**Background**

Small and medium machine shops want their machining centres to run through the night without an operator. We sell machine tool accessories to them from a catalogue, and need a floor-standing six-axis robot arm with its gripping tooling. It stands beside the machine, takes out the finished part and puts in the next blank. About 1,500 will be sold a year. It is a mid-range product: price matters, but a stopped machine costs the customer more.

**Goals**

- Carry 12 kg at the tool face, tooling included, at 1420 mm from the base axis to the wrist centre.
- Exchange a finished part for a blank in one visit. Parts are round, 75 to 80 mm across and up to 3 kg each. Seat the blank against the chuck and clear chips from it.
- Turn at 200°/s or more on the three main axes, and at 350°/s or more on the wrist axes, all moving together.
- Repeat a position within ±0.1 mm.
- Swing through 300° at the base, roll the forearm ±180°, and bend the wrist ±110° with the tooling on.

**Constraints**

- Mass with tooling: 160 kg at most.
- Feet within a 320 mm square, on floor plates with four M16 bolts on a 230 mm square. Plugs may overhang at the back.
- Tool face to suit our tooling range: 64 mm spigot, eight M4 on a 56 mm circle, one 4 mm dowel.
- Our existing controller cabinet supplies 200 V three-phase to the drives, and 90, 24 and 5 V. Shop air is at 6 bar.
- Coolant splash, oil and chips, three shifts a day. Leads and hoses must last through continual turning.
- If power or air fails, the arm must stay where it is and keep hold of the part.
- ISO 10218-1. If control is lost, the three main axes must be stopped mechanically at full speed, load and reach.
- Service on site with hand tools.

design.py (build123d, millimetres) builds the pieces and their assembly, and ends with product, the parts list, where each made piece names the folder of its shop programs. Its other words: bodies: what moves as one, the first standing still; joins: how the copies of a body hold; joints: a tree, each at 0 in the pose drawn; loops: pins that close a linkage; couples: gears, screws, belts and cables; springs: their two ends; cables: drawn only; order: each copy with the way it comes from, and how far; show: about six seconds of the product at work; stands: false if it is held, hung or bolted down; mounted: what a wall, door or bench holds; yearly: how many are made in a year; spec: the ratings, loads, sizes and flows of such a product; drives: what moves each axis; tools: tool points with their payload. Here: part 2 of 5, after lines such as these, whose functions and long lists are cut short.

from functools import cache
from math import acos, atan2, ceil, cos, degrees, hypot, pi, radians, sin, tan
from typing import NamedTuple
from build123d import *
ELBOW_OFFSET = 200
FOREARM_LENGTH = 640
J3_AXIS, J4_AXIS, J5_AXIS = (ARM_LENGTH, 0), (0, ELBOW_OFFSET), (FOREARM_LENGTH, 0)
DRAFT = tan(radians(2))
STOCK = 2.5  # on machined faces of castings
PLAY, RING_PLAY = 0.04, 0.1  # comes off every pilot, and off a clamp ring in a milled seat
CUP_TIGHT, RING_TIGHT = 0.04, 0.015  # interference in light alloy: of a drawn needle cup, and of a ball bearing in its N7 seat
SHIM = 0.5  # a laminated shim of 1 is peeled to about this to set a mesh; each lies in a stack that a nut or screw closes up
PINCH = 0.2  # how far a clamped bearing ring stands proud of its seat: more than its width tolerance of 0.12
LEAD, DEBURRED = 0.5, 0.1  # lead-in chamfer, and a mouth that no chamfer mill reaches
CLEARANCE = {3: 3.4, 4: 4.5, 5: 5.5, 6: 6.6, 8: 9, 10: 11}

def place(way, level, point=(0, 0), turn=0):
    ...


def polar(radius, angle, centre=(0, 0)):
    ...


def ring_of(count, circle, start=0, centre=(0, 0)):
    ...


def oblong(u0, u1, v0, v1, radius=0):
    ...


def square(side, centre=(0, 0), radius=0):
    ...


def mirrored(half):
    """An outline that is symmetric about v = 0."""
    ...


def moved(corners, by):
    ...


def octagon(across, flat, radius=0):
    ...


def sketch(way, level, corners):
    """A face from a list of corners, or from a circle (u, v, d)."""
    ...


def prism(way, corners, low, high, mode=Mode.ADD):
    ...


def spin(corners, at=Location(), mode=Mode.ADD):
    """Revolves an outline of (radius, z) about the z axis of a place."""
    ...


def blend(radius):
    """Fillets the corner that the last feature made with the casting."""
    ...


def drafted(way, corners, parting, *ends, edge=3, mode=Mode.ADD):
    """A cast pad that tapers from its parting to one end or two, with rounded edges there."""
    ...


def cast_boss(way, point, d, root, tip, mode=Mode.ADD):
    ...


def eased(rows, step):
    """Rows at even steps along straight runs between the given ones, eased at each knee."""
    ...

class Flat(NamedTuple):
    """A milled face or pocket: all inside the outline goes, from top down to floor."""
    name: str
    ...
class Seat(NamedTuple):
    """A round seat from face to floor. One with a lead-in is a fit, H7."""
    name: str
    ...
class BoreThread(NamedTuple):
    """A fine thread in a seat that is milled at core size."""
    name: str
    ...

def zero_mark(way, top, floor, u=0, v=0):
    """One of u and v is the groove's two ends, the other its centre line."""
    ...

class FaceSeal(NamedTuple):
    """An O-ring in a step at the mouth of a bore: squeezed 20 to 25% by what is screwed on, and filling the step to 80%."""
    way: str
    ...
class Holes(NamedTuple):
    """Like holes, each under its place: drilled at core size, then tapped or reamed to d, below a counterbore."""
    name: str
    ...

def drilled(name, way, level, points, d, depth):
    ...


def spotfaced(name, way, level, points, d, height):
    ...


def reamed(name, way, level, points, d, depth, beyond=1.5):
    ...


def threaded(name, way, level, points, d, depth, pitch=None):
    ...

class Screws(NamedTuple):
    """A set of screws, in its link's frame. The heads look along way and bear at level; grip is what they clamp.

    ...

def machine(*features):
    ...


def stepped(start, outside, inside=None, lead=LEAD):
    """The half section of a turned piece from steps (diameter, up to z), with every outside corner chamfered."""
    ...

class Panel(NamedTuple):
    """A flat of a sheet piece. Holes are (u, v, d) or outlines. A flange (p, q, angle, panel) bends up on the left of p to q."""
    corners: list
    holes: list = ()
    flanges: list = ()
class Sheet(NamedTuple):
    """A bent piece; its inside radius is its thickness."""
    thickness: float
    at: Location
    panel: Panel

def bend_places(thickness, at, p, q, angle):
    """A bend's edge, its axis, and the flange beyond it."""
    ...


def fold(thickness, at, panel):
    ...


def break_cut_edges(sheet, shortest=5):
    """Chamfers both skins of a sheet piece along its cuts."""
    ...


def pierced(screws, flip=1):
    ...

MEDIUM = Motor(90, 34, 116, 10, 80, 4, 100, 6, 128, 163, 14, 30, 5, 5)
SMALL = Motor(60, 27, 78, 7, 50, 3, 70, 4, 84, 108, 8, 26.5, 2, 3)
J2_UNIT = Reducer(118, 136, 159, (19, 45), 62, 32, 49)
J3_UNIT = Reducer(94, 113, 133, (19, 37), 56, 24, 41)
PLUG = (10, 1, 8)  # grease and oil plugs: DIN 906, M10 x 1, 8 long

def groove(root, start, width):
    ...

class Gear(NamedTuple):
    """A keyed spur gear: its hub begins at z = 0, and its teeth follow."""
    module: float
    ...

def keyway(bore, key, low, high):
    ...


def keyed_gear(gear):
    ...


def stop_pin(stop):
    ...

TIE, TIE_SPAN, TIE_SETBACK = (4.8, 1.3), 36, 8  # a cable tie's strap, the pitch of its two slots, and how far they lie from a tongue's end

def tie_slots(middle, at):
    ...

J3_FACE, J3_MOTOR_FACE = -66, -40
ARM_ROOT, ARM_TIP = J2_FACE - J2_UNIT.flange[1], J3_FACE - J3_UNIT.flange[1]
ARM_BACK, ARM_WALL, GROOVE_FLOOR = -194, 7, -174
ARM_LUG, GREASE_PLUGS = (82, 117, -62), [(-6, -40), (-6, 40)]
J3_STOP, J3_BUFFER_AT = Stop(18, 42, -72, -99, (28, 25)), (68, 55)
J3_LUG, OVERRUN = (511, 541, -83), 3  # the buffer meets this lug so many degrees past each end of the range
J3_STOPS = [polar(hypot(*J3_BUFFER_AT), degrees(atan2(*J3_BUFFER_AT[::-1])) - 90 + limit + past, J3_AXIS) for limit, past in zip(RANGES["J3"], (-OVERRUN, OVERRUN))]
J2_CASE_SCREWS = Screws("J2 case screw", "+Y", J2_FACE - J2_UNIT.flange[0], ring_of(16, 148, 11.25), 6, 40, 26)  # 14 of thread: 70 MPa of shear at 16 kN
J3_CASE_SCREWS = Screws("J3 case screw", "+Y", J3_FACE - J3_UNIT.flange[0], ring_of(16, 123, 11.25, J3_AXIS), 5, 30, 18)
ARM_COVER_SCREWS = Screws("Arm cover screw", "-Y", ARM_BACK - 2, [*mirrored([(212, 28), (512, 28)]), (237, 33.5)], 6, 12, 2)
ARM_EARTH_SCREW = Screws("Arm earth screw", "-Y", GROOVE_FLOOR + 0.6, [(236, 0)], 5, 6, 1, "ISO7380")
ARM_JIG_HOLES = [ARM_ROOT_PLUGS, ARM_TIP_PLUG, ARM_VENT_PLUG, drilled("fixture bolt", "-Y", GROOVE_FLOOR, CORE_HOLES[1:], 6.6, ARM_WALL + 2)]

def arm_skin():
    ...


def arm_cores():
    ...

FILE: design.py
ARM_CUTS = [
    Flat("J2 face", "+Y", oblong(-110, ARM_LUG[0] - 1, -110, 110, 10), ARM_ROOT + 6, ARM_ROOT),
    Flat("J2 stop lug", "+Y", oblong(70, 135, -50, 35, 8), ARM_LUG[2] + 5, ARM_LUG[2]),
    Flat("J3 stop lug", "+Y", oblong(J3_LUG[0] - 15, J3_LUG[1] + 15, -60, 75, 8), J3_LUG[2] + 5, J3_LUG[2]),
    Flat("J3 face", "+Y", oblong(J3_LUG[1] - 2, 700, -100, 100, 10), ARM_TIP + 22, ARM_TIP),
    Seat("J3 case room", "+Y", J3_AXIS, J3_UNIT.outside + 7, J3_LUG[2], ARM_TIP, 0),
    *[Seat("J3 stop face", "+Y", p, J3_STOP.cap[0] + 0.2, J3_LUG[2], ARM_TIP, 0) for p in J3_STOPS],
    Seat("J2 case pilot", "+Y", (0, 0), J2_UNIT.pilot, ARM_ROOT, ARM_ROOT - 20, 1),
    Seat("J3 case pilot", "+Y", J3_AXIS, J3_UNIT.pilot, ARM_TIP, ARM_TIP - 22, 1),
    *[zero_mark("+Y", top, top - 1.5, (start - 2, stop + 2)) for start, stop, top in (ARM_LUG, J3_LUG)],
    J2_CASE_SCREWS.tapped(),
    J3_CASE_SCREWS.tapped(),
    Flat("cover face", "-Y", oblong(150, 570, -60, 60, 32), ARM_BACK - 4, ARM_BACK),
    ARM_COVER_SCREWS.tapped(),
    Seat("earth face", "-Y", ARM_EARTH_SCREW.points[0], 20, GROOVE_FLOOR - 1, ARM_EARTH_SCREW.level + ARM_EARTH_SCREW.grip, 0),
    ARM_EARTH_SCREW.tapped(through=ARM_WALL),
]


def make_lower_arm():
    with BuildPart() as arm:
        add(arm_skin())
        add(arm_cores(), mode=Mode.SUBTRACT)
        for cut in [*ARM_JIG_HOLES, *ARM_CUTS]:
            machine(cut)
    return arm.part


def tongue(length, pairs, holes=()):
    slots = tie_slots(30, length - TIE_SETBACK)
    return Panel([(0, 0), (60, 0), (60, length, 5), (0, length, 5)], [*[(u, v, 4) for u in (11, 49) for v in holes], *[(u, pairs, 2.5) for u in (4.5, 11, 49, 55.5)], *slots])


BOWED_SLOT = mirrored([(193, 0, 77), (197, 18.4, 1.4), (194.1, 19, 1.4), (190, 0, 80)])
ARM_COVER = Sheet(2, place("-Y", ARM_BACK), Panel(
    mirrored([(184, 30), (188, 30), (200, 39, 4), (524, 39, 4), (530, 30), (533, 30)]),
    [*pierced(ARM_COVER_SCREWS), BOWED_SLOT, *[oblong(x, x + 2.5, -16, 16, 1) for x in (255, 476)], *mirrored([(228, 26, 4), (498, 26, 4), (517, 15, 4)]), (253, 34, 3)],
    [((184, -30), (184, 30), 14, tongue(55, 38, [22])), ((533, 30), (533, -30), 42, tongue(36, 12))]))
TIES = [bend_places(*ARM_COVER[:2], p, q, angle)[2] * Pos(30, panel.corners[2][1] - TIE_SETBACK, ARM_COVER.thickness) for p, q, angle, panel in ARM_COVER.panel.flanges]


def make_arm_cover():
    with BuildPart() as cover:
        fold(*ARM_COVER)
        break_cut_edges(cover)
    return cover.part


# ---------------------------------------------------------------- the spur and hypoid stage that J4, J5 and J6 share

SPUR_PINION = Gear(0.8, 20, 13.5, 8, 18, SMALL.shaft, SMALL.key)
SPUR_WHEEL = Gear(0.8, 40, 20, 11, 19, 10, 3)  # 3.4 of wall over the keyway
# A wheel slides on its seat and its end screw clamps it; the key alone would have 64 MPa at the motor's peak torque. Two threads draw it out of its pocket.
WHEEL_FIT, WHEEL_KEY, WHEEL_KEY_AT = SPUR_WHEEL.bore - 0.01, 16, 15.5
SPUR_WHEEL_CUTS = [threaded("puller screw", "+Z", SPUR_WHEEL.length, ring_of(2, 20, 90), 3, 5)]
SPUR_CENTRES = SPUR_PINION.module * (SPUR_PINION.teeth + SPUR_WHEEL.teeth) / 2
HYPOID_RATIO = {"J4": 36, "J5": 36, "J6": 25}
MOTOR_PLATE, WHEEL_POCKET = 12, 37
# A matched pair back to back takes the pinion's thrust. On J5 that is 1.2 kN at rated torque, for 1400 million turns, and 4.4 kN at the peak, 0.3 of the static rating.
# The thrust reverses, so locknut and retainer both go on with medium threadlocker; a tab washer has no room in the retainer's socket.
PINION_BEARING, LOCKNUT = (12, 32, 10), (22, 4, 1)  # KM1: outside, height, pitch
# Depths along a hypoid pinion, from the face that the motor plate closes.
PINION_TAIL, GEAR_POCKET, END_SCREW_ROOM, WHEEL_SHOULDER, PINION_PAIR = 6, 17.5, 20.5, 24.5, 29
PINION_SHOULDER = PINION_PAIR + 2 * PINION_BEARING[2]
NEEDLE_BUSH, PINION_D = (15, 21, 12), 15
PINION_SEAL = (PINION_D, NEEDLE_BUSH[1], 3)  # keeps the oil with the hypoid pair; the spur pair and the ball bearings are packed with grease
# Pinion head and ring are drawn to their pitch surfaces. The teeth stand 1.25 beyond these, and so work 2.5 deep;
# the head is 14.5 over them, and passes seal and bush
PINION_PITCH, PINION_HEAD, ADDENDUM = 12, 22, 1.25
MESH = PINION_PITCH / 2 + 0.1  # from a pinion's axis to its ring's pitch plane
RETAINER_THREAD, RETAINER_HEX, RETAINER_LENGTH = (36, 1.5), 24, PINION_PAIR - GEAR_POCKET  # a ring nut, screwed down on the outer rings
RETAINER_THREADED = 6
RETAINER_TAPPED = RETAINER_THREADED + 2 * RETAINER_THREAD[1]  # the tap's lead lies beyond the nut's thread, and 1.5 pitches of core beyond that
RETAINER = stepped(0, [(RETAINER_THREAD[0], RETAINER_THREADED), (PINION_BEARING[1] - 0.4, RETAINER_LENGTH)], [(RETAINER_HEX - 1.5, RETAINER_LENGTH)])


class Stage(NamedTuple):
    """Where a hypoid pinion lies: the way out of its bore, the face, its axis, the direction of its motor, and the depths of needle bush and tip.

    The pocket of a sealed stage is bored for a lip seal.
    """
    name: str
    way: str
    face: float
    point: tuple
    angle: float
    needle: float
    tip: float
    sealed: bool = False

    def at(self, depth=0, turn=0):
        return place("+" + self.way[1], self.face + depth, self.point, self.angle + turn)

    @property
    def motor(self):
        return polar(SPUR_CENTRES, self.angle, self.point)

    def motor_cuts(self):
        floor = self.face + GEAR_POCKET
        return [Seat(f"{self.name} spur pinion pocket", self.way, self.motor, 22, self.face, floor, 0),
                spotfaced(f"{self.name} end screw", self.way, self.face + END_SCREW_ROOM, [self.motor], 8, END_SCREW_ROOM - GEAR_POCKET)]

    def cuts(self):
        floor, mouth, shoulder = self.face + GEAR_POCKET, self.face + PINION_PAIR - PINCH, self.face + PINION_SHOULDER
        relief, bush_end = shoulder + 1.5, self.face + self.needle + NEEDLE_BUSH[2]
        return [
            Seat(f"{self.name} wheel pocket", self.way, self.point, WHEEL_POCKET, self.face, floor, LEAD if self.sealed else 0),
            Seat(f"{self.name} retainer core", self.way, self.point, RETAINER_THREAD[0] - RETAINER_THREAD[1], floor, mouth, 0),
            BoreThread(f"{self.name} retainer", self.way, self.point, *RETAINER_THREAD, floor, floor + RETAINER_TAPPED),
            Seat(f"{self.name} pinion bearings", self.way, self.point, PINION_BEARING[1], mouth, shoulder, 0.3),
            Seat(f"{self.name} bearing relief", self.way, self.point, 27, shoulder, relief, 0),
            reamed(f"{self.name} needle bush", self.way, relief, [self.point], NEEDLE_BUSH[1] - CUP_TIGHT, bush_end - relief, 0.6),
            drilled(f"{self.name} pinion way", self.way, bush_end, [self.point], PINION_D + 1, self.face + self.tip - bush_end),
        ]


def make_spur_pinion():
    return keyed_gear(SPUR_PINION)


def make_spur_wheel():
    with BuildPart() as wheel:
        add(keyed_gear(SPUR_WHEEL))
        machine(*SPUR_WHEEL_CUTS)
    return wheel.part


def make_bearing_retainer():
    with BuildPart() as retainer:
        spin(RETAINER)
        hex_socket(RETAINER_HEX, RETAINER_LENGTH, RETAINER_LENGTH)
    return retainer.part


# ---------------------------------------------------------------- elbow, J3 and J4

DRUM_BACK, DRUM_KNEE, DRUM_NOSE, NOSE_RING_FACE = 80, 138, 178, 186
DRUM_ACROSS = (178, 141)
ELBOW_COVER, GEAR_CASE_FACE, SHELF, BRACKET_FACE = 8, 64, 92, J3_STOP.face
J4_BEARING, J4_SHOULDER, FOREARM_ROOT = (80, 120, 16), 152, 188
J4_CLAMP = J4_SHOULDER + J4_BEARING[2]
J4_RING_BACK = 143
J4_STAGE = Stage("J4", "-Z", GEAR_CASE_FACE, (118, 22), 180, 54, 92)
CABLE_CLAMP = (93, 155)
CLAMP_EYE = (-21, 13)  # from its screw and its foot; the wrist motor leads are wrapped in sponge rubber where it holds them
PLATE_SIDE = 82
AT_J3, AT_J3_MOTOR = place("-Y", J3_FACE), place("-Y", J3_MOTOR_FACE, turn=-90)
AT_J4 = place("+X", 0, J4_AXIS)
AT_J4_MOTOR = place("+Z", GEAR_CASE_FACE - MOTOR_PLATE, J4_STAGE.motor, -90)

# A hard ring spreads each screw's 25 kN to 130 MPa on the casting. Friction then holds 930 N m, against a peak of 612
J3_WALL, J3_WASHER, J3_CIRCLE = J3_FACE + 10.5, 3, 62
J3_CARRIER_SCREWS = Screws("J3 carrier screw", "+Y", J3_WALL + J3_WASHER, ring_of(8, J3_CIRCLE), 8, 25, J3_WALL + J3_WASHER - J3_FACE)
# The pilot centres the carrier, and one diamond pin clocks it. The pin's two lands look along the bolt circle,
# so its hole in the carrier may lie 0.08 nearer to the axis or further from it
J3_DOWEL, J3_DOWEL_HEAD = (6, 9), (8, 8)  # diameter and length of shank and head; the head is caught between casting and carrier
J3_DOWEL_LAND, J3_DOWEL_FLANK, J3_DOWEL_TIGHT, J3_DOWEL_ANGLE = 1, 35, 0.02, 22.5
J3_DOWEL_AT = polar(J3_CIRCLE / 2, J3_DOWEL_ANGLE)
J3_WASHER_RING = Sheet(J3_WASHER, Location(), Panel((0, 0, MEDIUM.pilot - 1), [(0, 0, 44), *pierced(J3_CARRIER_SCREWS)]))
J3_MOTOR_SCREWS = Screws("J3 motor screw", "+Y", J3_MOTOR_FACE + MEDIUM.flange, ring_of(4, MEDIUM.circle, 45), 6, 20, MEDIUM.flange)
J3_BUFFER_SCREW = J3_STOP.screws("J3 buffer screw", [J3_BUFFER_AT])
J4_BEARING_SCREWS = Screws("J4 bearing screw", "+X", NOSE_RING_FACE - 4, ring_of(12, 129, 15, J4_AXIS), 4, 16, NOSE_RING_FACE - 4 - DRUM_NOSE)
J4_RING_SCREWS = Screws("J4 ring screw", "-X", J4_RING_BACK - 5, ring_of(6, 88, 0, J4_AXIS), 5, 12, 5 + SHIM)
J4_HUB_SCREWS = Screws("J4 hub screw", "-X", J4_RING_BACK - 5, ring_of(8, 65, 0, J4_AXIS), 5, 60, 50)
ELBOW_COVER_SCREWS = Screws("Elbow cover screw", "-X", DRUM_BACK - 4, ring_of(8, 170, 22.5, J4_AXIS), 5, 12, 4)
J4_PLATE_SCREWS = Screws("J4 plate screw", "-Z", GEAR_CASE_FACE - MOTOR_PLATE, [(72, 67), (112, 67), (160, 58), (160, -6), (94, -14)], 5, 20, MOTOR_PLATE)
J4_MOTOR_SCREWS = Screws("J4 motor screw", "-Z", GEAR_CASE_FACE - MOTOR_PLATE - SMALL.flange, ring_of(4, SMALL.circle, 45, J4_STAGE.motor), 4, 16, SMALL.flange)
J4_PLATE_DOWELS = [(92, 66), (146, -6)]
J4_COVER_SCREWS = Screws("J4 cover screw", "+Y", PLATE_SIDE + 2, [(82, 58), (102, 58)], 4, 8, 2)
ELBOW_BRACKET_SCREWS = Screws("Elbow bracket screw", "-Y", BRACKET_FACE - 2, [(101, 58), (107, 24)], 5, 12, 2)
CLAMP_SCREW = Screws("Cable clamp screw", "-Y", -95, [CABLE_CLAMP], 5, 12, 4)
VALVE_BOX_SCREWS = Screws("Valve box screw", "+Z", SHELF + 1.5, [(x, y) for x in (-34, 24) for y in (-48, 6)], 6, 12, 1.5)
J3_FACE_SEAL = FaceSeal("-Y", (0, 0), J3_FACE, 36, 2)
ELBOW_PLUGS = threaded("J4 oil plug", "+Y", 86, [(112, 182), (112, 218)], PLUG[0], 17, PLUG[1])._replace(sink_d=20, sink=4)
SUMP_FLOOR = 84
ELBOW_DRAIN = threaded("J4 drain plug", "+X", 178, [(-20, SUMP_FLOOR + 3)], PLUG[0], 10, PLUG[1])._replace(sink_d=14, sink=3)  # its bore reaches just below the sump's floor
DRUM_SIGHT_GLASS = threaded("oil sight glass", "+Y", 86, [(126, ELBOW_OFFSET)], 16, 17, 1.5)._replace(sink_d=22, sink=4)


def drum_section(x, across):
    a, f = across / 2, across * 0.205
    side = [(f, a - DRAFT * f, 8), (a, f, 8), (a, -f, 8), (f, DRAFT * f - a, 8)]
    return sketch("X", x, moved([(0, a), *side, (0, -a), *[(-y, -z, r) for y, z, r in side]], J4_AXIS))


@cache
def elbow_skin():
    with BuildPart() as skin:
        loft([drum_section(DRUM_BACK - 5, DRUM_ACROSS[0]), drum_section(DRUM_KNEE, DRUM_ACROSS[0]), drum_section(DRUM_NOSE + 5, DRUM_ACROSS[1] - 4)], ruled=True)
        prism("Z", mirrored([(DRUM_BACK - 4, 0), (DRUM_BACK - 1.8, 95), (DRUM_NOSE + 1.8, 95), (DRUM_NOSE + 4, 0)]), 100, 300, Mode.INTERSECT)
        drafted("Y", oblong(83, 165, 90, 160, 10), 0, -54, 62)  # neck
        blend(5)
        drafted("Y", oblong(56, 180, 59, 101, 8), 0, -50, 76, edge=4)  # gear case
        blend(5)
        drafted("Y", [(-58, -58, 40), (48, -58, 40), (166, 62, 6), (122, 104, 6), (54, 100, 10), (44, 78, 6), (-58, 78, 14)], J3_MOTOR_FACE + STOCK, J3_FACE + 1)  # cheek
        drafted("Y", oblong(-50, 70, 64, 80, 5), 0, -60, 20)  # shelf
        blend(2)
        for x in {x for x, _ in VALVE_BOX_SCREWS.points}:
            drafted("Y", oblong(x - 11, x + 11, 68, SHELF + 4.5, 5), 0, -59, 17, edge=2)
            blend(3)
        drafted("Y", [(50, 38, 12), (96, 10, 8), (120, 14, 8), (114, 72, 8), (50, 72, 16)], -60, BRACKET_FACE - STOCK, edge=2)
        blend(5)
        cast_boss("-Y", (0, 0), 106, -60, BRACKET_FACE - STOCK)
        blend(3)
        cast_boss("-Y", CABLE_CLAMP, 20, -50, CLAMP_SCREW.level + 2)
        blend(3)
        cast_boss("+Y", J3_BUFFER_AT, 34, -55, J3_STOP.face + J3_STOP.sunk + 7)  # round the stop pin's socket
        cast_boss("-Y", (0, 0), MEDIUM.pilot - 7, -30, J3_WALL + STOCK, Mode.SUBTRACT)
        cast_boss("+Z", J4_STAGE.point, 31, 55, GEAR_CASE_FACE + GEAR_POCKET - STOCK, Mode.SUBTRACT)
    return skin.part


@cache
def elbow_room():
    with BuildPart() as room:
        prism("Z", oblong(96, 145, -40, 1, 6), 102, 165)  # sump beside the pinion's boss
        prism("Z", oblong(96, 145, -40, -5, 6), SUMP_FLOOR, 102)
        spin([(0, 60), (73, 60), (73, 132, 10), (69, 146, 2), (53, 146), (53, J4_SHOULDER + STOCK), (57, J4_SHOULDER + STOCK), (57, 207), (0, 207)], AT_J4)
        cast_boss("+Z", J4_STAGE.point, 34, 110, 133, Mode.SUBTRACT)
    return room.part


ELBOW_CUTS = [
    Flat("drum back", "-X", oblong(-110, 110, 107, 310, 10), DRUM_BACK - 4, DRUM_BACK),
    Seat("cover pilot", "-X", J4_AXIS, 150, DRUM_BACK, DRUM_BACK + 8, 1),
    ELBOW_COVER_SCREWS.tapped(),
    Flat("drum nose", "+X", square(190, J4_AXIS, 32), DRUM_NOSE + 4, DRUM_NOSE),
    Seat("J4 bearing", "+X", J4_AXIS, J4_BEARING[1], DRUM_NOSE, J4_SHOULDER, 1),
    Seat("hub way", "+X", J4_AXIS, 111, J4_SHOULDER, 144, 0),
    J4_BEARING_SCREWS.tapped(),
    ELBOW_DRAIN,
    Holes("J4 drain way", ELBOW_DRAIN.places, 8, 38),
    Flat("bracket pad", "-Y", oblong(-85, 150, -85, 100, 32), BRACKET_FACE - STOCK, BRACKET_FACE),
    Seat("J3 boss", "-Y", (0, 0), 116, BRACKET_FACE - 1, J3_FACE - 4, 0),
    Seat("J3 carrier pilot", "-Y", (0, 0), J3_UNIT.carrier, J3_FACE - 4, J3_FACE),
    J3_FACE_SEAL.seat(),
    reamed("J3 dowel", "-Y", J3_FACE, [J3_DOWEL_AT], J3_DOWEL[0], J3_WALL - J3_FACE + 1, 4),
    *J3_STOP.sockets([J3_BUFFER_AT]),
    ELBOW_BRACKET_SCREWS.tapped(),
    CLAMP_SCREW.tapped()._replace(sink_d=24, sink=3),
    Flat("drum side pad", "-Y", oblong(DRUM_BACK - 20, DRUM_BACK + 20, ELBOW_OFFSET - 30, ELBOW_OFFSET + 55, 6), -DRUM_ACROSS[0] / 2, 1.6 - DRUM_ACROSS[0] / 2),
    Flat("J3 motor face", "+Y", square(94, radius=12), J3_MOTOR_FACE + STOCK, J3_MOTOR_FACE),
    Seat("J3 motor pilot", "+Y", (0, 0), MEDIUM.pilot, J3_MOTOR_FACE, J3_WALL),
    Seat("input seal", "+Y", (0, 0), 32, J3_WALL, J3_WALL - 7),
    Seat("input way", "+Y", (0, 0), 26, J3_WALL - 7, J3_FACE - 1, 0),
    J3_CARRIER_SCREWS.cleared(skip=J3_WASHER),
    J3_MOTOR_SCREWS.tapped(),
    ELBOW_PLUGS,
    DRUM_SIGHT_GLASS,
    Flat("gear case face", "-Z", oblong(40, 200, -22, 100, 10), 59, GEAR_CASE_FACE),
    *J4_STAGE.motor_cuts(),
    *J4_STAGE.cuts(),
    J4_PLATE_SCREWS.tapped(),
    reamed("plate dowel", "-Z", GEAR_CASE_FACE, J4_PLATE_DOWELS, 4, 6),
    zero_mark("-Z", -59, -55.5, 0, (J3_FACE - 1, J3_FACE + 14)),
    Flat("shelf rails", "+Z", oblong(-62, 48, -75, 35, 10), SHELF + 4.5, SHELF),
    VALVE_BOX_SCREWS.tapped(),
    zero_mark("+Z", ELBOW_OFFSET + 74, ELBOW_OFFSET + 70, (DRUM_NOSE - 6, DRUM_NOSE + 2)),
]


def make_elbow_housing():
    with BuildPart() as housing:
        add(elbow_skin())
        add(elbow_room(), mode=Mode.SUBTRACT)
        machine(*ELBOW_CUTS)
    return housing.part


def make_j3_stop_pin():
    return stop_pin(J3_STOP)


def make_j3_washer_ring():
    with BuildPart() as ring:
        fold(*J3_WASHER_RING)
    return ring.part


NOSE_SEAL = (90, 110, 8)
NOSE_RING = stepped(J4_CLAMP, [(J4_BEARING[1] - RING_PLAY, DRUM_NOSE + PINCH), (140, NOSE_RING_FACE)],
                    [(104, NOSE_RING_FACE - NOSE_SEAL[2]), (NOSE_SEAL[1], NOSE_RING_FACE)])  # clamps the J4 bearing's outer ring
NOSE_RING_GROOVE = (117.7, J4_CLAMP + 3, 2)  # O-ring 118 x 1.5
NOSE_RING_CUTS = [J4_BEARING_SCREWS.cleared(AT_J4, sink=4)]


def make_j4_nose_ring():
    with BuildPart() as ring:
        spin(NOSE_RING)
        groove(*NOSE_RING_GROOVE)
        machine(*NOSE_RING_CUTS)
    return ring.part


AT_ELBOW_COVER = place("+X", DRUM_BACK - ELBOW_COVER, J4_AXIS)
ELBOW_COVER_RIM = octagon(DRUM_ACROSS[0] - 2, 72, 8)
ELBOW_COVER_SECTION = stepped(0, [(192, ELBOW_COVER), (150 - PLAY, ELBOW_COVER + 7)], [(72, 8), (62, 11), (136, ELBOW_COVER + 7)])
ELBOW_COVER_GROOVE = (146.8, ELBOW_COVER + 2, 2.8)  # O-ring 147 x 2
ELBOW_COVER_CUTS = [ELBOW_COVER_SCREWS.cleared(AT_ELBOW_COVER, sink=5)]


def make_elbow_cover():
    with BuildPart() as cover:
        spin(ELBOW_COVER_SECTION)
        groove(*ELBOW_COVER_GROOVE)
        prism("Z", ELBOW_COVER_RIM, -1, 20, Mode.INTERSECT)
        machine(*ELBOW_COVER_CUTS)
    return cover.part


J4_HUB_END, J4_TUBE, J4_RING_HOLES = 176, (55, 49), moved(J4_RING_SCREWS.points, (0, -ELBOW_OFFSET))
J4_HUB = stepped(DRUM_BACK - ELBOW_COVER - 2, [(J4_TUBE[0], J4_HUB_SCREWS.level), (76 - PLAY, J4_RING_BACK + SHIM), (100, 151), (92, J4_SHOULDER),
                                               (J4_BEARING[0], J4_CLAMP - 1), (J4_TUBE[0] - PLAY, J4_HUB_END)], [(J4_TUBE[1], J4_HUB_END)])
J4_HUB_GROOVE = (52.7, J4_HUB_END - 4.5, 2)  # O-ring 53 x 1.5 in the collar's bore
J4_SHIM = Sheet(SHIM, Location(), Panel((0, 0, 100), [(0, 0, 76.6), *[(*p, CLEARANCE[5]) for p in J4_RING_HOLES]]))  # in thicknesses to choose from
J4_HUB_CUTS = [J4_HUB_SCREWS._replace(way="+X", level=J4_CLAMP - 1).cleared(AT_J4, wall=J4_CLAMP - 1 - J4_HUB_SCREWS.level), threaded("ring screw", "+Z", J4_SHOULDER, J4_RING_HOLES, 5, 11)]
# The screw holes lead oil to the collar's face on the forearm, which gets flange sealant. So do the faces that close the J4 and J5 spur pockets.
J4_COLLAR = stepped(J4_CLAMP, [(NOSE_SEAL[0], FOREARM_ROOT), (55 - PLAY, FOREARM_ROOT + 2.5)], [(J4_TUBE[0], J4_HUB_END + 1), (J4_TUBE[1], FOREARM_ROOT + 2.5)])
J4_COLLAR_CUTS = [J4_HUB_SCREWS.cleared(AT_J4, skip=30)]


def make_j4_hub():
    with BuildPart() as hub:
        spin(J4_HUB)
        groove(*J4_HUB_GROOVE)
        machine(*J4_HUB_CUTS)
    return hub.part


def make_j4_shim():
    with BuildPart() as shim:
        fold(*J4_SHIM)
    return shim.part


def make_j4_collar():
    with BuildPart() as collar:
        spin(J4_COLLAR)
        machine(*J4_COLLAR_CUTS)
    return collar.part


J4_PLATE = oblong(60, 176, -20, PLATE_SIDE, 8)
J4_PLATE_CUTS = [
    Seat("motor pilot", "+Z", J4_STAGE.motor, SMALL.pilot, GEAR_CASE_FACE, GEAR_CASE_FACE - MOTOR_PLATE - 1),
    Seat("screw relief", "+Z", J4_STAGE.point, 14, GEAR_CASE_FACE, GEAR_CASE_FACE - 2, 0),
    reamed("dowel", "+Z", GEAR_CASE_FACE, J4_PLATE_DOWELS, 4.02, 5),
    J4_PLATE_SCREWS.cleared(),
    J4_MOTOR_SCREWS.tapped(through=MOTOR_PLATE),
    J4_COVER_SCREWS.tapped(),
]

def make_j4_motor_plate():
    with BuildPart() as plate:
        prism("Z", J4_PLATE, GEAR_CASE_FACE - MOTOR_PLATE, GEAR_CASE_FACE)
        machine(*J4_PLATE_CUTS)
    return plate.part


TOOL_SOCKET, AIR_OUTLETS = (108, 28), [(108, -6), (108, -34)]
COVER_SLOT = oblong(8, 98, 20, 44, 11)
J4_MOTOR_COVER = Sheet(2, place("-Y", J4_COVER_SCREWS.level), Panel(
    [(54, -60), (126, -60), (126, 63, 3), (54, 63, 3)], [*pierced(J4_COVER_SCREWS), (*TOOL_SOCKET, 20.2), *[(*p, 14.2) for p in AIR_OUTLETS]],
    [((126, 50), (126, -58), 90, Panel([(0, 0), (108, 0), (108, 90, 3), (0, 90, 3)], [COVER_SLOT])),
     ((124, -60), (54, -60), 90, Panel([(0, 0), (70, 0), (70, 70, 3), (0, 70, 3)]))]))


def make_j4_motor_cover():
    with BuildPart() as cover:
        fold(*J4_MOTOR_COVER)
    return cover.part


# The bracket's corner covers the step of the J3 stop pin, and clears the pin by 0.3
ELBOW_BRACKET = Sheet(2, place("-Y", BRACKET_FACE), Panel(
    [(100, 10, 5), (116, 8), (177, 66), (177, 71), (67, 71, 3), (83.2, 51)], [*pierced(ELBOW_BRACKET_SCREWS), [(136, 37, 1), (160, 60, 1), (157, 63, 1), (133, 40, 1)]],
    [((122, 71), (177, 71), 90, Panel([(0, 0), (55, 0), (55, 38, 6), (0, 38, 6)], [oblong(24, 32, 29, 32, 1)]))]))


def make_elbow_bracket():
    with BuildPart() as bracket:
        fold(*ELBOW_BRACKET)
    return bracket.part


# The valve box: a tray with two sides, and a lid whose ends come down over the tray's lugs. The front end faces the elbow,
# so its tab reaches round to the far side, where a driver has room
BOX_ENDS, BOX_HALF, BOX_SEAM, BOX_TOP, SETBACK = (-140, 39), 70, 166, 197, 3
VALVES, BOARD_AT, BOARD_SIZE = (-92, -26), (-84, 36), (70, 46)
BOARD_HOLES = [p[:2] for p in oblong(-31, 31, -19, 19)]
BOARD_SOCKETS = {"robot": (24, 0), "valves": (-22, -9), "switches": (-22, 9)}
BOARD_LEVEL = SHELF + 10
GROMMET, BOX_INLET, BOX_OUTLET = 28, (-8, 46), (0, 174)
REGULATOR, LID_FITTINGS = (-98, -30), [(x, -30) for x in (-60, -37, -14)]
LID_TAB_SCREWS = [(BOX_ENDS[1] - SETBACK - 12, SHELF + z) for z in (20, 56)]
LID_SCREWS = [Screws("Rear lid screw", "-X", BOX_ENDS[0], [(-35, SHELF + 16), (35, SHELF + 16)], 4, 6, 3, "ISO7380"),
              Screws("Front lid screw", "+Y", BOX_HALF + 1.5, LID_TAB_SCREWS, 4, 6, 3, "ISO7380")]
VALVE_SCREWS = Screws("Valve screw", "-Z", SHELF, ring_of(2, 50, 0, VALVES), 4, 8, 1.5, "ISO7380")
BOARD_SCREWS = Screws("Board screw", "+Z", BOARD_LEVEL + 1.6, moved(BOARD_HOLES, BOARD_AT), 3, 6, 1.6, "ISO7380")
REGULATOR_SCREWS = Screws("Regulator screw", "-Z", BOX_TOP - 1.5, ring_of(2, 28, 0, REGULATOR), 4, 8, 1.5, "ISO7380")
TRAY = (BOX_ENDS[0] + 1.5 + SETBACK, BOX_ENDS[1] - 1.5 - SETBACK, SETBACK - BOX_HALF, BOX_HALF - SETBACK)
LID = (BOX_ENDS[0] + SETBACK, BOX_ENDS[1] - SETBACK, *TRAY[2:])


def box_panel(size, holes, side_height, end_half, ends, side_holes=()):
    x0, x1, y0, y1 = size
    side = Panel(oblong(0, x1 - x0, 0, side_height))
    return Panel(oblong(*size), holes, [((x0, -end_half), (x0, end_half), 90, ends[0]), ((x1, end_half), (x1, -end_half), 90, ends[1]),
                                        ((x0, y1), (x1, y1), 90, side._replace(holes=side_holes)), ((x1, y0), (x0, y0), 90, side)])


TRAY_LUG = Panel([(0, 0), (100, 0), (100, 22, 3), (0, 22, 3)], [(15, 13, 5.4), (85, 13, 5.4)])
LID_END = Panel([(0, 0), (132, 0), (132, 101, 3), (0, 101, 3)], [(31, 86, 5), (101, 86, 5)])
LID_TAB = Panel([(0, 0), (60, 0), (60, 22, 4), (0, 22, 4)], [(12, 12, 5), (48, 12, 5)])
LID_FRONT = Panel([(0, 0), (132, 0), (132, 34), (134.5, 34), (134.5, 94), (132, 94), (132, 101, 3), (0, 101, 3)],
                  [(66, BOX_TOP - SETBACK - BOX_OUTLET[1], GROMMET)], [((134.5, 94), (134.5, 34), 90, LID_TAB)])
VALVE_BOX = Sheet(1.5, place("+Z", SHELF), box_panel(
    TRAY, [*pierced(VALVE_BOX_SCREWS), *pierced(VALVE_SCREWS), *[(*p, 4.2) for p in BOARD_SCREWS.points], (*BOX_INLET, GROMMET)], BOX_SEAM - SHELF - SETBACK, 50,
    [TRAY_LUG, TRAY_LUG._replace(holes=())], [(x - TRAY[0], z - SHELF - SETBACK, 5.4) for x, z in LID_TAB_SCREWS]))
VALVE_BOX_LID = Sheet(1.5, place("-Z", BOX_TOP), box_panel(
    LID, [*pierced(REGULATOR_SCREWS, -1), (REGULATOR[0], -REGULATOR[1], 14), *[(x, -y, 12.2) for x, y in LID_FITTINGS]], BOX_TOP - BOX_SEAM - SETBACK - 1, 66,
    [LID_END, LID_FRONT]))


def make_valve_box():
    with BuildPart() as tray:
        fold(*VALVE_BOX)
    return tray.part


def make_valve_box_lid():
    with BuildPart() as lid:
        fold(*VALVE_BOX_LID)
    return lid.part


def make_terminal_board():
    with BuildPart() as board:
        with BuildSketch():
            Rectangle(*BOARD_SIZE)
            with Locations(*BOARD_HOLES):
                Circle(1.6, mode=Mode.SUBTRACT)
        extrude(amount=1.6)
    return board.part


# ---------------------------------------------------------------- forearm

FOREARM_HALF, FOREARM_INNER, FOREARM_FLOOR, FOREARM_RIM, CROWN = 56, -19.5, -25.5, -70, -108
ROOT_WALL, WRIST_JOINT, J6_MOTOR_FACE, J6_BRACKET = 202, 490, 332, 16
J5_MOTOR_FACE = WRIST_JOINT - MOTOR_PLATE
GUARD_LEDGE = 54
ROOT_FILLET, RIM_FILLET = 16, 4  # where the side beam meets its root flange, and where its rims meet the motor plate
BAY_HALF, BAY_TAPER = (46, 48), (310, 340)  # the motor bay is narrower behind this taper, so the beam's flanges are thicker toward the root
# Two gaskets close the motor bay: rubber under the cover's rim, and closed-cell foam before its end wall. Each has a thickness and the gap it is squeezed to
RIM_SEAL, END_SEAL = (1, 0.8), (4, 2.5)
COVER_FACE, COVER_END, COVER_END_WALL = FOREARM_RIM - RIM_SEAL[1], J5_MOTOR_FACE - END_SEAL[1], 6
GLAND_AT, GLAND_THREAD, GLAND_FACE, GLAND_HEIGHT = (266, 29), (25, 1.5, 7), FOREARM_INNER - 0.5, 20  # seals the four motor leads into the bay
GLAND_LEADS = [(*p, d) for p, d in zip(ring_of(4, 10, 45), (6, 5, 5, 6))]
J5_STAGE = Stage("J5", "-X", WRIST_JOINT, (-79, 22), -17, 92, 132)
J6_STAGE = Stage("J6", "-X", WRIST_JOINT, (-82, -22), 24, 78, 136, sealed=True)  # its bush ends short of the cover face
AT_J5_MOTOR = place("+X", J5_MOTOR_FACE, J5_STAGE.motor, 90)
AT_J6_MOTOR = place("+X", J6_MOTOR_FACE, J6_STAGE.motor, -90)
BRACKET_FOOT = -27
WRIST_DOWELS = [(-40, -42), (-64, 46)]

J5_MOTOR_SCREWS = Screws("J5 motor screw", "-X", J5_MOTOR_FACE - SMALL.flange, ring_of(4, SMALL.circle, 45, J5_STAGE.motor), 4, 16, SMALL.flange)
J6_MOTOR_SCREWS = Screws("J6 motor screw", "-X", J6_MOTOR_FACE - SMALL.flange, ring_of(4, SMALL.circle, 45, J6_STAGE.motor), 4, 16, SMALL.flange)
J6_BRACKET_SCREWS = Screws("J6 bracket screw", "+Y", BRACKET_FOOT + 4, [(J6_MOTOR_FACE + 9, z) for z in (-26, -12, 2)], 5, 12, 4)
WRIST_SCREWS = Screws("Wrist screw", "-X", J5_MOTOR_FACE, mirrored([(-90.5, 48.5), (-100, 5)]), 5, 20, MOTOR_PLATE)
WRIST_INNER_SCREWS = Screws("Wrist inner screw", "+X", WRIST_JOINT + 11, [(-27, 26), (-27, -26)], 5, 20, 11)
FOREARM_COVER_SCREWS = Screws("Forearm cover screw", "-Y", FOREARM_RIM - 13, [(x, z) for x in range(236, 440, 65) for z in (-51, 51)], 4, 20, 13)
GUARD_SCREWS = [Screws(f"{side} guard screw", way, sign * (GUARD_LEDGE + 1.5), [(x, -28) for x in (250, 365)], 4, 8, 1.5, "ISO7380")
                for side, way, sign in (("Upper", "+Z", 1), ("Lower", "-Z", -1))]
ARM_CLIP, CLIP_HOLES = (296, -8), 12
ARM_CLIP_SCREWS = Screws("Forearm clip screw", "+Y", FOREARM_INNER + 4, ring_of(2, CLIP_HOLES, 90, ARM_CLIP), 4, 10, 4)
# The motor leads run on past the gland to the guard's end, and turn back into a rubber-lined clip, where their twist ends
LEAD_CLIP, LEAD_CLIP_BORE, LEAD_CLIP_WIDTH, LEAD_CLIP_WALL, LEAD_CLIP_EAR = (385, 41), 13, 9, 2, 19
LEAD_CLIP_HEIGHT = LEAD_CLIP_BORE / 2 + LEAD_CLIP_WALL
LEAD_CLIP_SCREW = Screws("Lead clip screw", "+Y", FOREARM_INNER + LEAD_CLIP_WALL, moved([LEAD_CLIP], (0, -LEAD_CLIP_EAR)), 4, 8, LEAD_CLIP_WALL, "ISO7380")
GEAR_CAP_SCREWS = Screws("Gear cap screw", "+X", J6_MOTOR_FACE + J6_BRACKET + 14.5, [(-55, -33), (-77, 3)], 3, 20, 14.5)
# Ways for the inner J5 motor screws and their driver. The collar closes the first, and a plug the second
DRIVER_WAYS = drilled("driver way", "-X", FOREARM_ROOT, J5_MOTOR_SCREWS.points[::-3], 8, 30)
EQUIPMENT_TAPS = [(468, -31), (468, 31)]
COVER_TAPS = threaded("equipment tap", "-Y", -101, EQUIPMENT_TAPS, 6, 7)._replace(sink_d=9, sink=6)
# x; y of the shoulder and of the ridge, which the flat crown cuts off
COVER_ROWS = [(190, -75, -79), (202, -77, -84), (228, -88, -106), (310, -93, -118), (J5_MOTOR_FACE + 0.5, -93, -118)]


def crowned(inner, half, parting=FOREARM_RIM):
    """The section of the side beam: upright sides with draft, shoulders and a flat crown."""
    return mirrored([(inner, half - DRAFT * (inner - parting) / 2, 3), (parting, half), (-93, half - 0.8, 8), (CROWN, 22, 20)])


@cache
def forearm_skin():
    parting, plate = FOREARM_RIM - STOCK, J5_MOTOR_FACE - STOCK
    plan = [(FOREARM_ROOT - 5, parting), (plate, parting, 2), (plate + 1, CROWN - 1), (WRIST_JOINT + 2, CROWN - 1), (WRIST_JOINT + 3, parting),
            (WRIST_JOINT + 1.5, FOREARM_INNER), (ROOT_WALL + 3, FOREARM_INNER, ROOT_FILLET), (ROOT_WALL + 1, 54), (FOREARM_ROOT - 1.5, 54)]
    bay = mirrored([(ROOT_WALL - 2, BAY_HALF[0], 8), (BAY_TAPER[0], BAY_HALF[0], 40), (BAY_TAPER[1], BAY_HALF[1], 40), (plate - 0.5, BAY_HALF[1], 8)])
    with BuildPart() as skin:
        prism("X", crowned(FOREARM_INNER, FOREARM_HALF, parting), FOREARM_ROOT - 6, WRIST_JOINT + 6)
        prism("X", mirrored([(-30, 54.5), (22, 53, 8), (53, 22, 8)]), FOREARM_ROOT - 6, ROOT_WALL + ROOT_FILLET + 8)  # root flange
        prism("Z", plan, -60, 60, Mode.INTERSECT)
        drafted("Y", bay, FOREARM_RIM - 4, FOREARM_FLOOR, mode=Mode.SUBTRACT)
        drafted("Y", oblong(J6_MOTOR_FACE - 1, J6_MOTOR_FACE + 19, -36, 12, 4), FOREARM_FLOOR + 1, BRACKET_FOOT - 2, edge=1)
        drafted("Y", oblong(ROOT_WALL - 8, ROOT_WALL + 12, -20, 18, 4), FOREARM_FLOOR + 1, FOREARM_FLOOR - 4, edge=1)  # roofs the hose way
    return skin.part


RIM_CORNER = oblong(J5_MOTOR_FACE - 4 * RIM_FILLET, J5_MOTOR_FACE, CROWN, FOREARM_RIM, RIM_FILLET)
FOREARM_CUTS = [
    Flat("motor plate", "-Y", oblong(450, J5_MOTOR_FACE, -80, 80, 10), CROWN, FOREARM_RIM - RIM_FILLET),
    Flat("cover face", "-Y", oblong(165, J5_MOTOR_FACE - RIM_FILLET, -80, 80, 10), FOREARM_RIM - RIM_FILLET, FOREARM_RIM),
    Flat("J5 motor face", "-Y", oblong(440, J5_MOTOR_FACE, -47.5, 47.5, 8), FOREARM_RIM - RIM_FILLET, FOREARM_FLOOR - 0.3),
    Flat("corner relief", "-Y", oblong(458, J5_MOTOR_FACE + 0.5, 31.5, 50.5, 8), CROWN, FOREARM_FLOOR - 0.3),
    Flat("bracket pad", "-Y", oblong(J6_MOTOR_FACE - 8, J6_MOTOR_FACE + 26, -43, 20, 8), BRACKET_FOOT - 2, BRACKET_FOOT),
    FOREARM_COVER_SCREWS.tapped(),
    J6_BRACKET_SCREWS.cleared(sink=4.5),
    ARM_CLIP_SCREWS.tapped(),
    LEAD_CLIP_SCREW.tapped(),
    threaded("cable gland", "+Y", GLAND_FACE, [GLAND_AT], GLAND_THREAD[0], 10, GLAND_THREAD[1])._replace(sink_d=36, sink=2),
    Flat("root face", "-X", oblong(-105, 85, -85, 85, 32), FOREARM_ROOT - 5, FOREARM_ROOT),
    Seat("collar pilot", "-X", (0, 0), 55, FOREARM_ROOT, FOREARM_ROOT + 3),
    Seat("hose way", "-X", (0, 0), 50, FOREARM_ROOT + 3, ROOT_WALL + 8, 0),
    J4_HUB_SCREWS.tapped(Pos(0, 0, ELBOW_OFFSET)),
    DRIVER_WAYS,
    Flat("wrist face", "+X", oblong(-135, 10, -85, 85, 32), WRIST_JOINT + 5, WRIST_JOINT),
    Seat("J5 motor pilot", "+X", J5_STAGE.motor, SMALL.pilot, WRIST_JOINT, J5_MOTOR_FACE - 1),
    drilled("J6 shaft way", "+X", WRIST_JOINT, [J6_STAGE.point], 18, MOTOR_PLATE + 1),
    reamed("wrist dowel", "+X", WRIST_JOINT, WRIST_DOWELS, 4.02, 5),
    threaded("J5 motor screw", "+X", WRIST_JOINT, J5_MOTOR_SCREWS.points, 4, MOTOR_PLATE + 2),
    drilled("wrist screw", "+X", WRIST_JOINT, WRIST_SCREWS.points, CLEARANCE[5], MOTOR_PLATE + 1),
    WRIST_INNER_SCREWS.tapped(through=MOTOR_PLATE),
    *[cut for screws, sign in zip(GUARD_SCREWS, (1, -1)) for cut in (
        Flat("guard ledge", screws.way, oblong(ROOT_WALL + 8, 476, -39, 0, 6), sign * FOREARM_HALF, sign * GUARD_LEDGE), screws.tapped(through=9))],
    zero_mark("+Z", GUARD_LEDGE + 1, GUARD_LEDGE - 2, (FOREARM_ROOT - 2, FOREARM_ROOT + 10)),
]


def make_forearm():
    with BuildPart() as forearm:
        add(forearm_skin())
        machine(*FOREARM_CUTS)
        prism("Z", RIM_CORNER, -60, 60, Mode.SUBTRACT)
    return forearm.part


def cover_section(row, wall=0):
    x, shoulder, ridge = row
    half = FOREARM_HALF - 2.1 * wall
    shoulder += (ridge - shoulder) * (FOREARM_HALF - half) / FOREARM_HALF + 1.1 * wall
    return sketch("X", x, mirrored([(FOREARM_RIM + STOCK + wall, half), (shoulder, half - 0.8, 6 - wall / 2), (ridge + 1.1 * wall, 0, 70)]))


@cache
def forearm_cover_form(wall=0):
    rows = eased(COVER_ROWS, 12)
    with BuildPart() as form:
        loft([cover_section(row, wall) for row in ([*rows[2:], [rows[-1][0] + 12, *rows[-1][1:]]] if wall else rows)])
        start, end = (215, COVER_END - COVER_END_WALL) if wall else (rows[0][0] + 0.2, rows[-1][0] - 0.1)
        prism("Z", [(start, FOREARM_RIM + 8), (start + 1.3, CROWN + wall), (end - 1.3, CROWN + wall), (end, FOREARM_RIM + 8)], -60, 60, Mode.INTERSECT)
    return form.part


# The end wall arches over the J5 motor and the J6 shaft. The wrist screws' heads lie outside it, in blind notches.
COVER_ARCH = [(-81.5, 45.8), (-87, 40.3), (-90.5, 20)]
NOTCH_FLOOR, NOTCH_RADIUS, CORNER_NOTCH, MIDDLE_NOTCH = 472, 5, (-85.8, 43.5), (-95, 11)
NOTCHES = [oblong(-122, y, *span, NOTCH_RADIUS) for y, span in (
    (CORNER_NOTCH[0], (CORNER_NOTCH[1], 68)), (CORNER_NOTCH[0], (-68, -CORNER_NOTCH[1])), (MIDDLE_NOTCH[0], (-MIDDLE_NOTCH[1], MIDDLE_NOTCH[1])))]
FOREARM_COVER_CUTS = [
    Flat("joint face", "+Y", oblong(150, 520, -85, 85, 32), FOREARM_RIM + STOCK, COVER_FACE),
    *[Flat("screw scallop", "-Y", oblong(x - 7, x + 7, *sorted((z * 0.91, z * 1.4)), 5), -99, FOREARM_COVER_SCREWS.level) for x, z in FOREARM_COVER_SCREWS.points],
    FOREARM_COVER_SCREWS.cleared(wall=COVER_FACE - FOREARM_COVER_SCREWS.level),
    COVER_TAPS,
    Flat("end face", "+X", oblong(-140, -40, -85, 85, 32), COVER_ROWS[-1][0], COVER_END),
    *[Flat("wrist screw notch", "+X", notch, COVER_END, NOTCH_FLOOR) for notch in NOTCHES],
]


def make_forearm_cover():
    with BuildPart() as cover:
        add(forearm_cover_form())
        add(forearm_cover_room(), mode=Mode.SUBTRACT)
        machine(*FOREARM_COVER_CUTS)
    return cover.part


@cache
def forearm_cover_room():
    with BuildPart() as room:
        add(forearm_cover_form(4))
        prism("X", mirrored([(FOREARM_RIM + 6, 46.4), *COVER_ARCH]), COVER_END - 2 * COVER_END_WALL, WRIST_JOINT)
        for x, z in FOREARM_COVER_SCREWS.points:
            cast_boss("+Y", (x, z * 1.1), 24, -110, -80, Mode.SUBTRACT)
        for point in EQUIPMENT_TAPS:
            cast_boss("+Y", point, 13, -110, -89, Mode.SUBTRACT)
    return room.part


RIM_GASKET = Sheet(RIM_SEAL[0], place("-Y", FOREARM_RIM), Panel(
    mirrored([(ROOT_WALL - 2, 46, 8), (COVER_END, 46), (COVER_END, FOREARM_HALF), (COVER_ROWS[0][0], FOREARM_HALF, 1)]), pierced(FOREARM_COVER_SCREWS)))
END_GASKET = Sheet(END_SEAL[0], place("+X", (COVER_END + J5_MOTOR_FACE - END_SEAL[0]) / 2), Panel(mirrored([
    *moved(COVER_ARCH[::-1], (0.5, -0.5)), (COVER_FACE, 45.3), (COVER_FACE, 55.5), (CORNER_NOTCH[0], 55), (*CORNER_NOTCH, NOTCH_RADIUS), (-97.5, CORNER_NOTCH[1]),
    (CROWN + 0.5, 21, 20), (CROWN + 0.5, MIDDLE_NOTCH[1]), (*MIDDLE_NOTCH, NOTCH_RADIUS)])))


def make_rim_gasket():
    with BuildPart() as gasket:
        fold(*RIM_GASKET)
    return gasket.part


def make_end_gasket():
    with BuildPart() as gasket:
        fold(*END_GASKET)
    return gasket.part


GUARD_START = ROOT_WALL + 12
# Width, length at the two edges, and the bend to the next facet; the underside rises, so that the forearm hides it.
GUARD_FACETS = [(56.8, 256, 256, 45), (42.8, 256, 256, 45), (56.52, 256, 220, 75), (70.4, 220, 176, 15), (19.06, 176, 176, 0)]


def guard_facet(k=0):
    width, near, far, bend = GUARD_FACETS[k]
    holes = [(x - GUARD_START, 6.5 if k == 0 else width - 6.5, 5) for x, _ in GUARD_SCREWS[0].points if k in (0, 4)]
    return Panel([(0, 0), (near, 0), (far, width), (0, width)], holes, [((0, width), (far, width), -bend, guard_facet(k + 1))] if bend else [])


CONDUIT_GUARD = Sheet(1.5, place("+Z", GUARD_LEDGE, (GUARD_START, -34.5)), guard_facet())


def make_conduit_guard():
    with BuildPart() as guard:
        fold(*CONDUIT_GUARD)
        break_cut_edges(guard)
    return guard.part


TAIL_BEARING, TAIL_SPACER = (10, 22, 6), (10.1, 14, 2)
J6_WHEEL = J6_MOTOR_FACE + J6_BRACKET - 0.5
J6_WHEEL_SIDE = [(-101.2, -8, 8), (-101.2, -26.2, 8), (-93.4, -43, 5)]
J6_BRACKET_RIM = [(BRACKET_FOOT, -43, 2), (BRACKET_FOOT, 19, 2), (-92, 19, 5), *J6_WHEEL_SIDE]
J6_BRACKET_CUTS = [
    Seat("motor pilot", "-X", J6_STAGE.motor, SMALL.pilot, J6_MOTOR_FACE, J6_MOTOR_FACE + 3.5),
    Seat("pinion way", "-X", J6_STAGE.motor, 20, J6_MOTOR_FACE + 3.5, J6_MOTOR_FACE + J6_BRACKET + 1, 0),
    J6_MOTOR_SCREWS.tapped(),
    Seat("tail bearing", "+X", J6_STAGE.point, TAIL_BEARING[1] - RING_TIGHT, J6_MOTOR_FACE + J6_BRACKET, J6_WHEEL - TAIL_BEARING[2], 0.3),
    drilled("end screw way", "+X", J6_WHEEL - TAIL_BEARING[2], [J6_STAGE.point], 18, 10.5),
    J6_BRACKET_SCREWS.tapped(),
    GEAR_CAP_SCREWS.tapped(),
]
# The cap keeps the grease on the J6 spur pair, and the motor leads off it
GEAR_CAP_RIM, GEAR_CAP = [(-47, -43, 4), (-47, 9, 4), (-95.4, 9, 5), *J6_WHEEL_SIDE], (J6_MOTOR_FACE + J6_BRACKET, J6_MOTOR_FACE + J6_BRACKET + 18.5)
GEAR_CAP_SEAL = (SPUR_WHEEL.hub, 26, 4)  # runs on the wheel's ground hub
GEAR_CAP_CUTS = [
    Seat("wheel pocket", "-X", J6_STAGE.point, 34.8, GEAR_CAP[0], GEAR_CAP[0] + 11, 0),
    Seat("pinion pocket", "-X", J6_STAGE.motor, 20, GEAR_CAP[0], GEAR_CAP[1] - 2, 0),
    Seat("hub seal", "+X", J6_STAGE.point, GEAR_CAP_SEAL[1], GEAR_CAP[1], GEAR_CAP[1] - GEAR_CAP_SEAL[2], 0.3),
    Seat("hub way", "+X", J6_STAGE.point, SPUR_WHEEL.hub + 2, GEAR_CAP[1] - GEAR_CAP_SEAL[2], GEAR_CAP[0] + 10, 0),
    GEAR_CAP_SCREWS.cleared(sink=4),
]


def make_j6_gear_cap():
    with BuildPart() as cap:
        prism("X", GEAR_CAP_RIM, *GEAR_CAP)
        machine(*GEAR_CAP_CUTS)
    return cap.part


def make_j6_bracket():
    with BuildPart() as bracket:
        prism("X", J6_BRACKET_RIM, J6_MOTOR_FACE, J6_MOTOR_FACE + J6_BRACKET)
        machine(*J6_BRACKET_CUTS)
    return bracket.part


def key_seat(d, key, length, middle):
    """DIN 6885 A, on the +x side of a shaft."""
    return Flat("key seat", "+X", oblong(-key / 2, key / 2, middle - length / 2, middle + length / 2, key / 2 - 0.01), d / 2, d / 2 - 0.6 * key)


# The coupling is pressed on the J6 pinion, and the shaft's end slides into it; at J6's peak torque that key has 63 MPa
SHAFT_TAIL, COUPLING = J6_WHEEL - TAIL_BEARING[2] + 0.5, (WRIST_JOINT - 9, WRIST_JOINT + WHEEL_SHOULDER)
J6_WHEEL_SHOULDER, SHAFT_KEY = J6_WHEEL + TAIL_SPACER[2] + SPUR_WHEEL.length, 12
COUPLING_FIT, COUPLING_SEAL = SPUR_WHEEL.bore + 0.02, (17, WHEEL_POCKET, 7)  # the seal runs on the ground coupling, and closes the J6 pinion's bearings
DRIVE_SHAFT = stepped(0, [(WHEEL_FIT, J6_WHEEL_SHOULDER - SHAFT_TAIL), (12, COUPLING[0] - SHAFT_TAIL - 0.5), (SPUR_WHEEL.bore - 0.02, COUPLING[0] - SHAFT_TAIL + 14.5)], lead=0.3)
SHAFT_KEYS = (J6_WHEEL_SHOULDER - SPUR_WHEEL.length / 2 - SHAFT_TAIL, COUPLING[0] - SHAFT_TAIL + 7)
DRIVE_SHAFT_CUTS = [threaded("end screw", "-Z", 0, [(0, 0)], 3, 7), *[key_seat(SPUR_WHEEL.bore, SPUR_WHEEL.key, SHAFT_KEY, z) for z in SHAFT_KEYS]]
COUPLING_LENGTH = COUPLING[1] - COUPLING[0]
SHAFT_COUPLING = stepped(0, [(COUPLING_SEAL[0], COUPLING_LENGTH)], [(SPUR_WHEEL.bore, COUPLING_LENGTH)], 0.3)


def make_drive_shaft():
    with BuildPart() as shaft:
        spin(DRIVE_SHAFT)
        machine(*DRIVE_SHAFT_CUTS)
    return shaft.part


def make_shaft_coupling():
    with BuildPart() as sleeve:
        spin(SHAFT_COUPLING)
        keyway(SPUR_WHEEL.bore, SPUR_WHEEL.key, 0, COUPLING_LENGTH)
    return sleeve.part


# ---------------------------------------------------------------- wrist, J5 and J6

WRIST_HALF, WRIST_INNER, WRIST_COVER_FACE, WRIST_COVER_TOP = 52, -48, -93, -106
WRIST_WAIST = (504, 530)  # the beam narrows here from the forearm's section
# Distances along the J5 axis count outward from the wrist centre.
J5_BEARING, J5_CLAMP = (50, 80, 13), 54.5  # the peaks of J4 and J5 together load it with 8.6 kN, against a static rating of 20.5
J5_SHOULDER, J5_SEAL, CLAMP_RING = J5_CLAMP + J5_BEARING[2], (55, 63, 5), 98
J6_BEARING, J6_SHOULDER = (60, 76, 8), 54
J6_CLAMP, J6_CAP_FACE = J6_SHOULDER + J6_BEARING[2], 88
REAR_SEAL, REAR_SEAL_AT = (52, 60, 5), 18.5
# The J6 cross shaft has a bearing in the J5 hub and one on the cover, 44.5 apart, with the hypoid mesh between them.
# At J6's peak torque they take at most 3.2 and 3.3 kN, against static ratings of 5 and 3.7.
MITRE_BEARING, MITRE_SHOULDER = (20, 42, 12), 42
MITRE_SEAT = (MITRE_SHOULDER + SHIM, MITRE_SHOULDER + SHIM + MITRE_BEARING[2])
COVER_BEARING, COVER_BEARING_AT = (20, 37, 9), 88.5
HUB_NOSE, HUB_FACE, HUB_FLANGE = 39.5, 42, 94
# The hub's end is ground to its own bearing, flush with the inner ring to 0.005 under. Both carry the J5 ring, and a spigot centres it
HUB_END, HUB_SPIGOT = J5_SHOULDER, (35, 3)
J4_MESH, J5_MESH, J6_MESH = J4_STAGE.point[0] + MESH, -J5_STAGE.point[0] - MESH, -J6_STAGE.point[0] + MESH
J5_RING_BODY, J5_RING_SEAT = J5_MESH - ADDENDUM - 0.25, 57
HEAD_SIDE, HEAD_INNER, HEAD_BACK, HEAD_FACE = -47, -24, 22, 66
HEAD_PARTING = HEAD_BACK + 4
AT_J5, AT_J6 = place("-Y", 0), place("+X", 0)
AT_WRIST = place("-Y", 0, J5_AXIS)
WRIST_COVER_RIM = mirrored([(54, 20, 6), (26, 49, 6), (-27, 49, 6), (-55, 23, 6)])

J5_CLAMP_SCREWS = Screws("J5 clamp screw", "+Y", WRIST_INNER - 3, ring_of(12, 90, 15, J5_AXIS), 3, 12, J5_CLAMP + PINCH + WRIST_INNER - 3)
# The two rear screws stand further apart, to miss the pinions
WRIST_COVER_SCREWS = Screws("Wrist cover screw", "-Y", WRIST_COVER_FACE - 4, moved(mirrored([(47, 17), (22, 43), (-19, 43), (-36, 33.5)]), J5_AXIS), 4, 12, 4)
COVER_DOWELS = mirrored([(30, 34)])
# Friction holds 140 N m, and the two dowels 200 more
J5_RING_CIRCLE = ring_of(12, 42)
J5_RING_DOWELS = J5_RING_CIRCLE[::6]
J5_RING_SCREWS = Screws("J5 ring screw", "-Y", -J5_RING_BODY, [p for p in J5_RING_CIRCLE if p not in J5_RING_DOWELS], 4, 10, J5_RING_BODY - HUB_END, "ISO7380")
HEAD_SCREWS = Screws("Head screw", "+Y", -26.5, [polar(42, a) for a in range(90, 271, 36)], 4, 20, 15.5)
HEAD_DOWEL = polar(42, 180)
J6_CAP_SCREWS = Screws("J6 cap screw", "+X", 82, ring_of(8, 83, 22.5), 3, 25, 16)
HEAD_CLIP_TURN = 25  # the conduit ends on the J5 axis, at this angle to J6, so J5 bends it and doesn't draw it along
HEAD_CLIP_SCREWS = Screws("Head clip screw", "+Y", HEAD_INNER + 2.5, ring_of(2, CLIP_HOLES, 90 + HEAD_CLIP_TURN), 4, 10, 4)
WRIST_COVER_SEAL, HUB_SEAL = FaceSeal("+Y", (0, 0), WRIST_COVER_FACE, 76, 1.5), FaceSeal("-Y", (0, 0), -HUB_FACE, 74, 1.5)
J5_CLAMP_SEAL = FaceSeal("+Y", J5_AXIS, -J5_CLAMP, J5_BEARING[1], 1.5)
JACKING_TAP = threaded("jacking screw", "-Y", WRIST_COVER_FACE - 4.5, [(46.5, 0)], 6, 7)._replace(sink_d=7, sink=4)
# The oil screw seals under its head, so its tip stays 1 inside the wall and 3 from anything that turns.
OIL_WASHER = (6.2, 10, 1)  # DIN 7603 A
WRIST_OIL_SCREW = Screws("Wrist oil screw", "-Y", WRIST_COVER_TOP - 0.5, [(-22, 0)], 6, 6, OIL_WASHER[2], "ISO7380")
SIGHT_GLASS = threaded("oil sight glass", "-Y", WRIST_COVER_TOP + 2, [(4, 28)], 16, 17, 1.5)._replace(sink_d=22, sink=3)


@cache
def wrist_skin():
    nose = FOREARM_LENGTH + 55
    with BuildPart() as skin:
        stations = ((WRIST_JOINT - 5, FOREARM_HALF), (WRIST_WAIST[0], FOREARM_HALF), (WRIST_WAIST[1], WRIST_HALF), (nose + 5, WRIST_HALF))
        loft([sketch("X", x, crowned(FOREARM_INNER, half)) for x, half in stations], ruled=True)
        side = [(WRIST_JOINT - 3.5, FOREARM_RIM), (WRIST_JOINT - 1.8, -10), (WRIST_JOINT + 12, -10), (WRIST_JOINT + 13, -38, 3), (520, -38, 10), (548, WRIST_INNER + 2, 10),
                (710, WRIST_INNER + 2), (710, WRIST_COVER_FACE - STOCK), (616, WRIST_COVER_FACE - STOCK), (590, -112), (WRIST_JOINT - 2, -112)]
        prism("Z", side, -60, 60, Mode.INTERSECT)
        drafted("Y", mirrored([(470, 60), (nose - 36, 60), (nose + 1, 21, 8)]), FOREARM_RIM, -115, -5, edge=0, mode=Mode.INTERSECT)
        drafted("Y", oblong(545, 584, -40, 40, 10), -30, -62, edge=4, mode=Mode.SUBTRACT)
        drafted("Y", oblong(550, 579, -7, 7, 5), -58, -84, mode=Mode.SUBTRACT)
        cast_boss("+Y", J5_AXIS, 68, -110, -60, Mode.SUBTRACT)
        cast_boss("-Y", J5_AXIS, 74, -40, STOCK - J5_SHOULDER, Mode.SUBTRACT)
    return skin.part
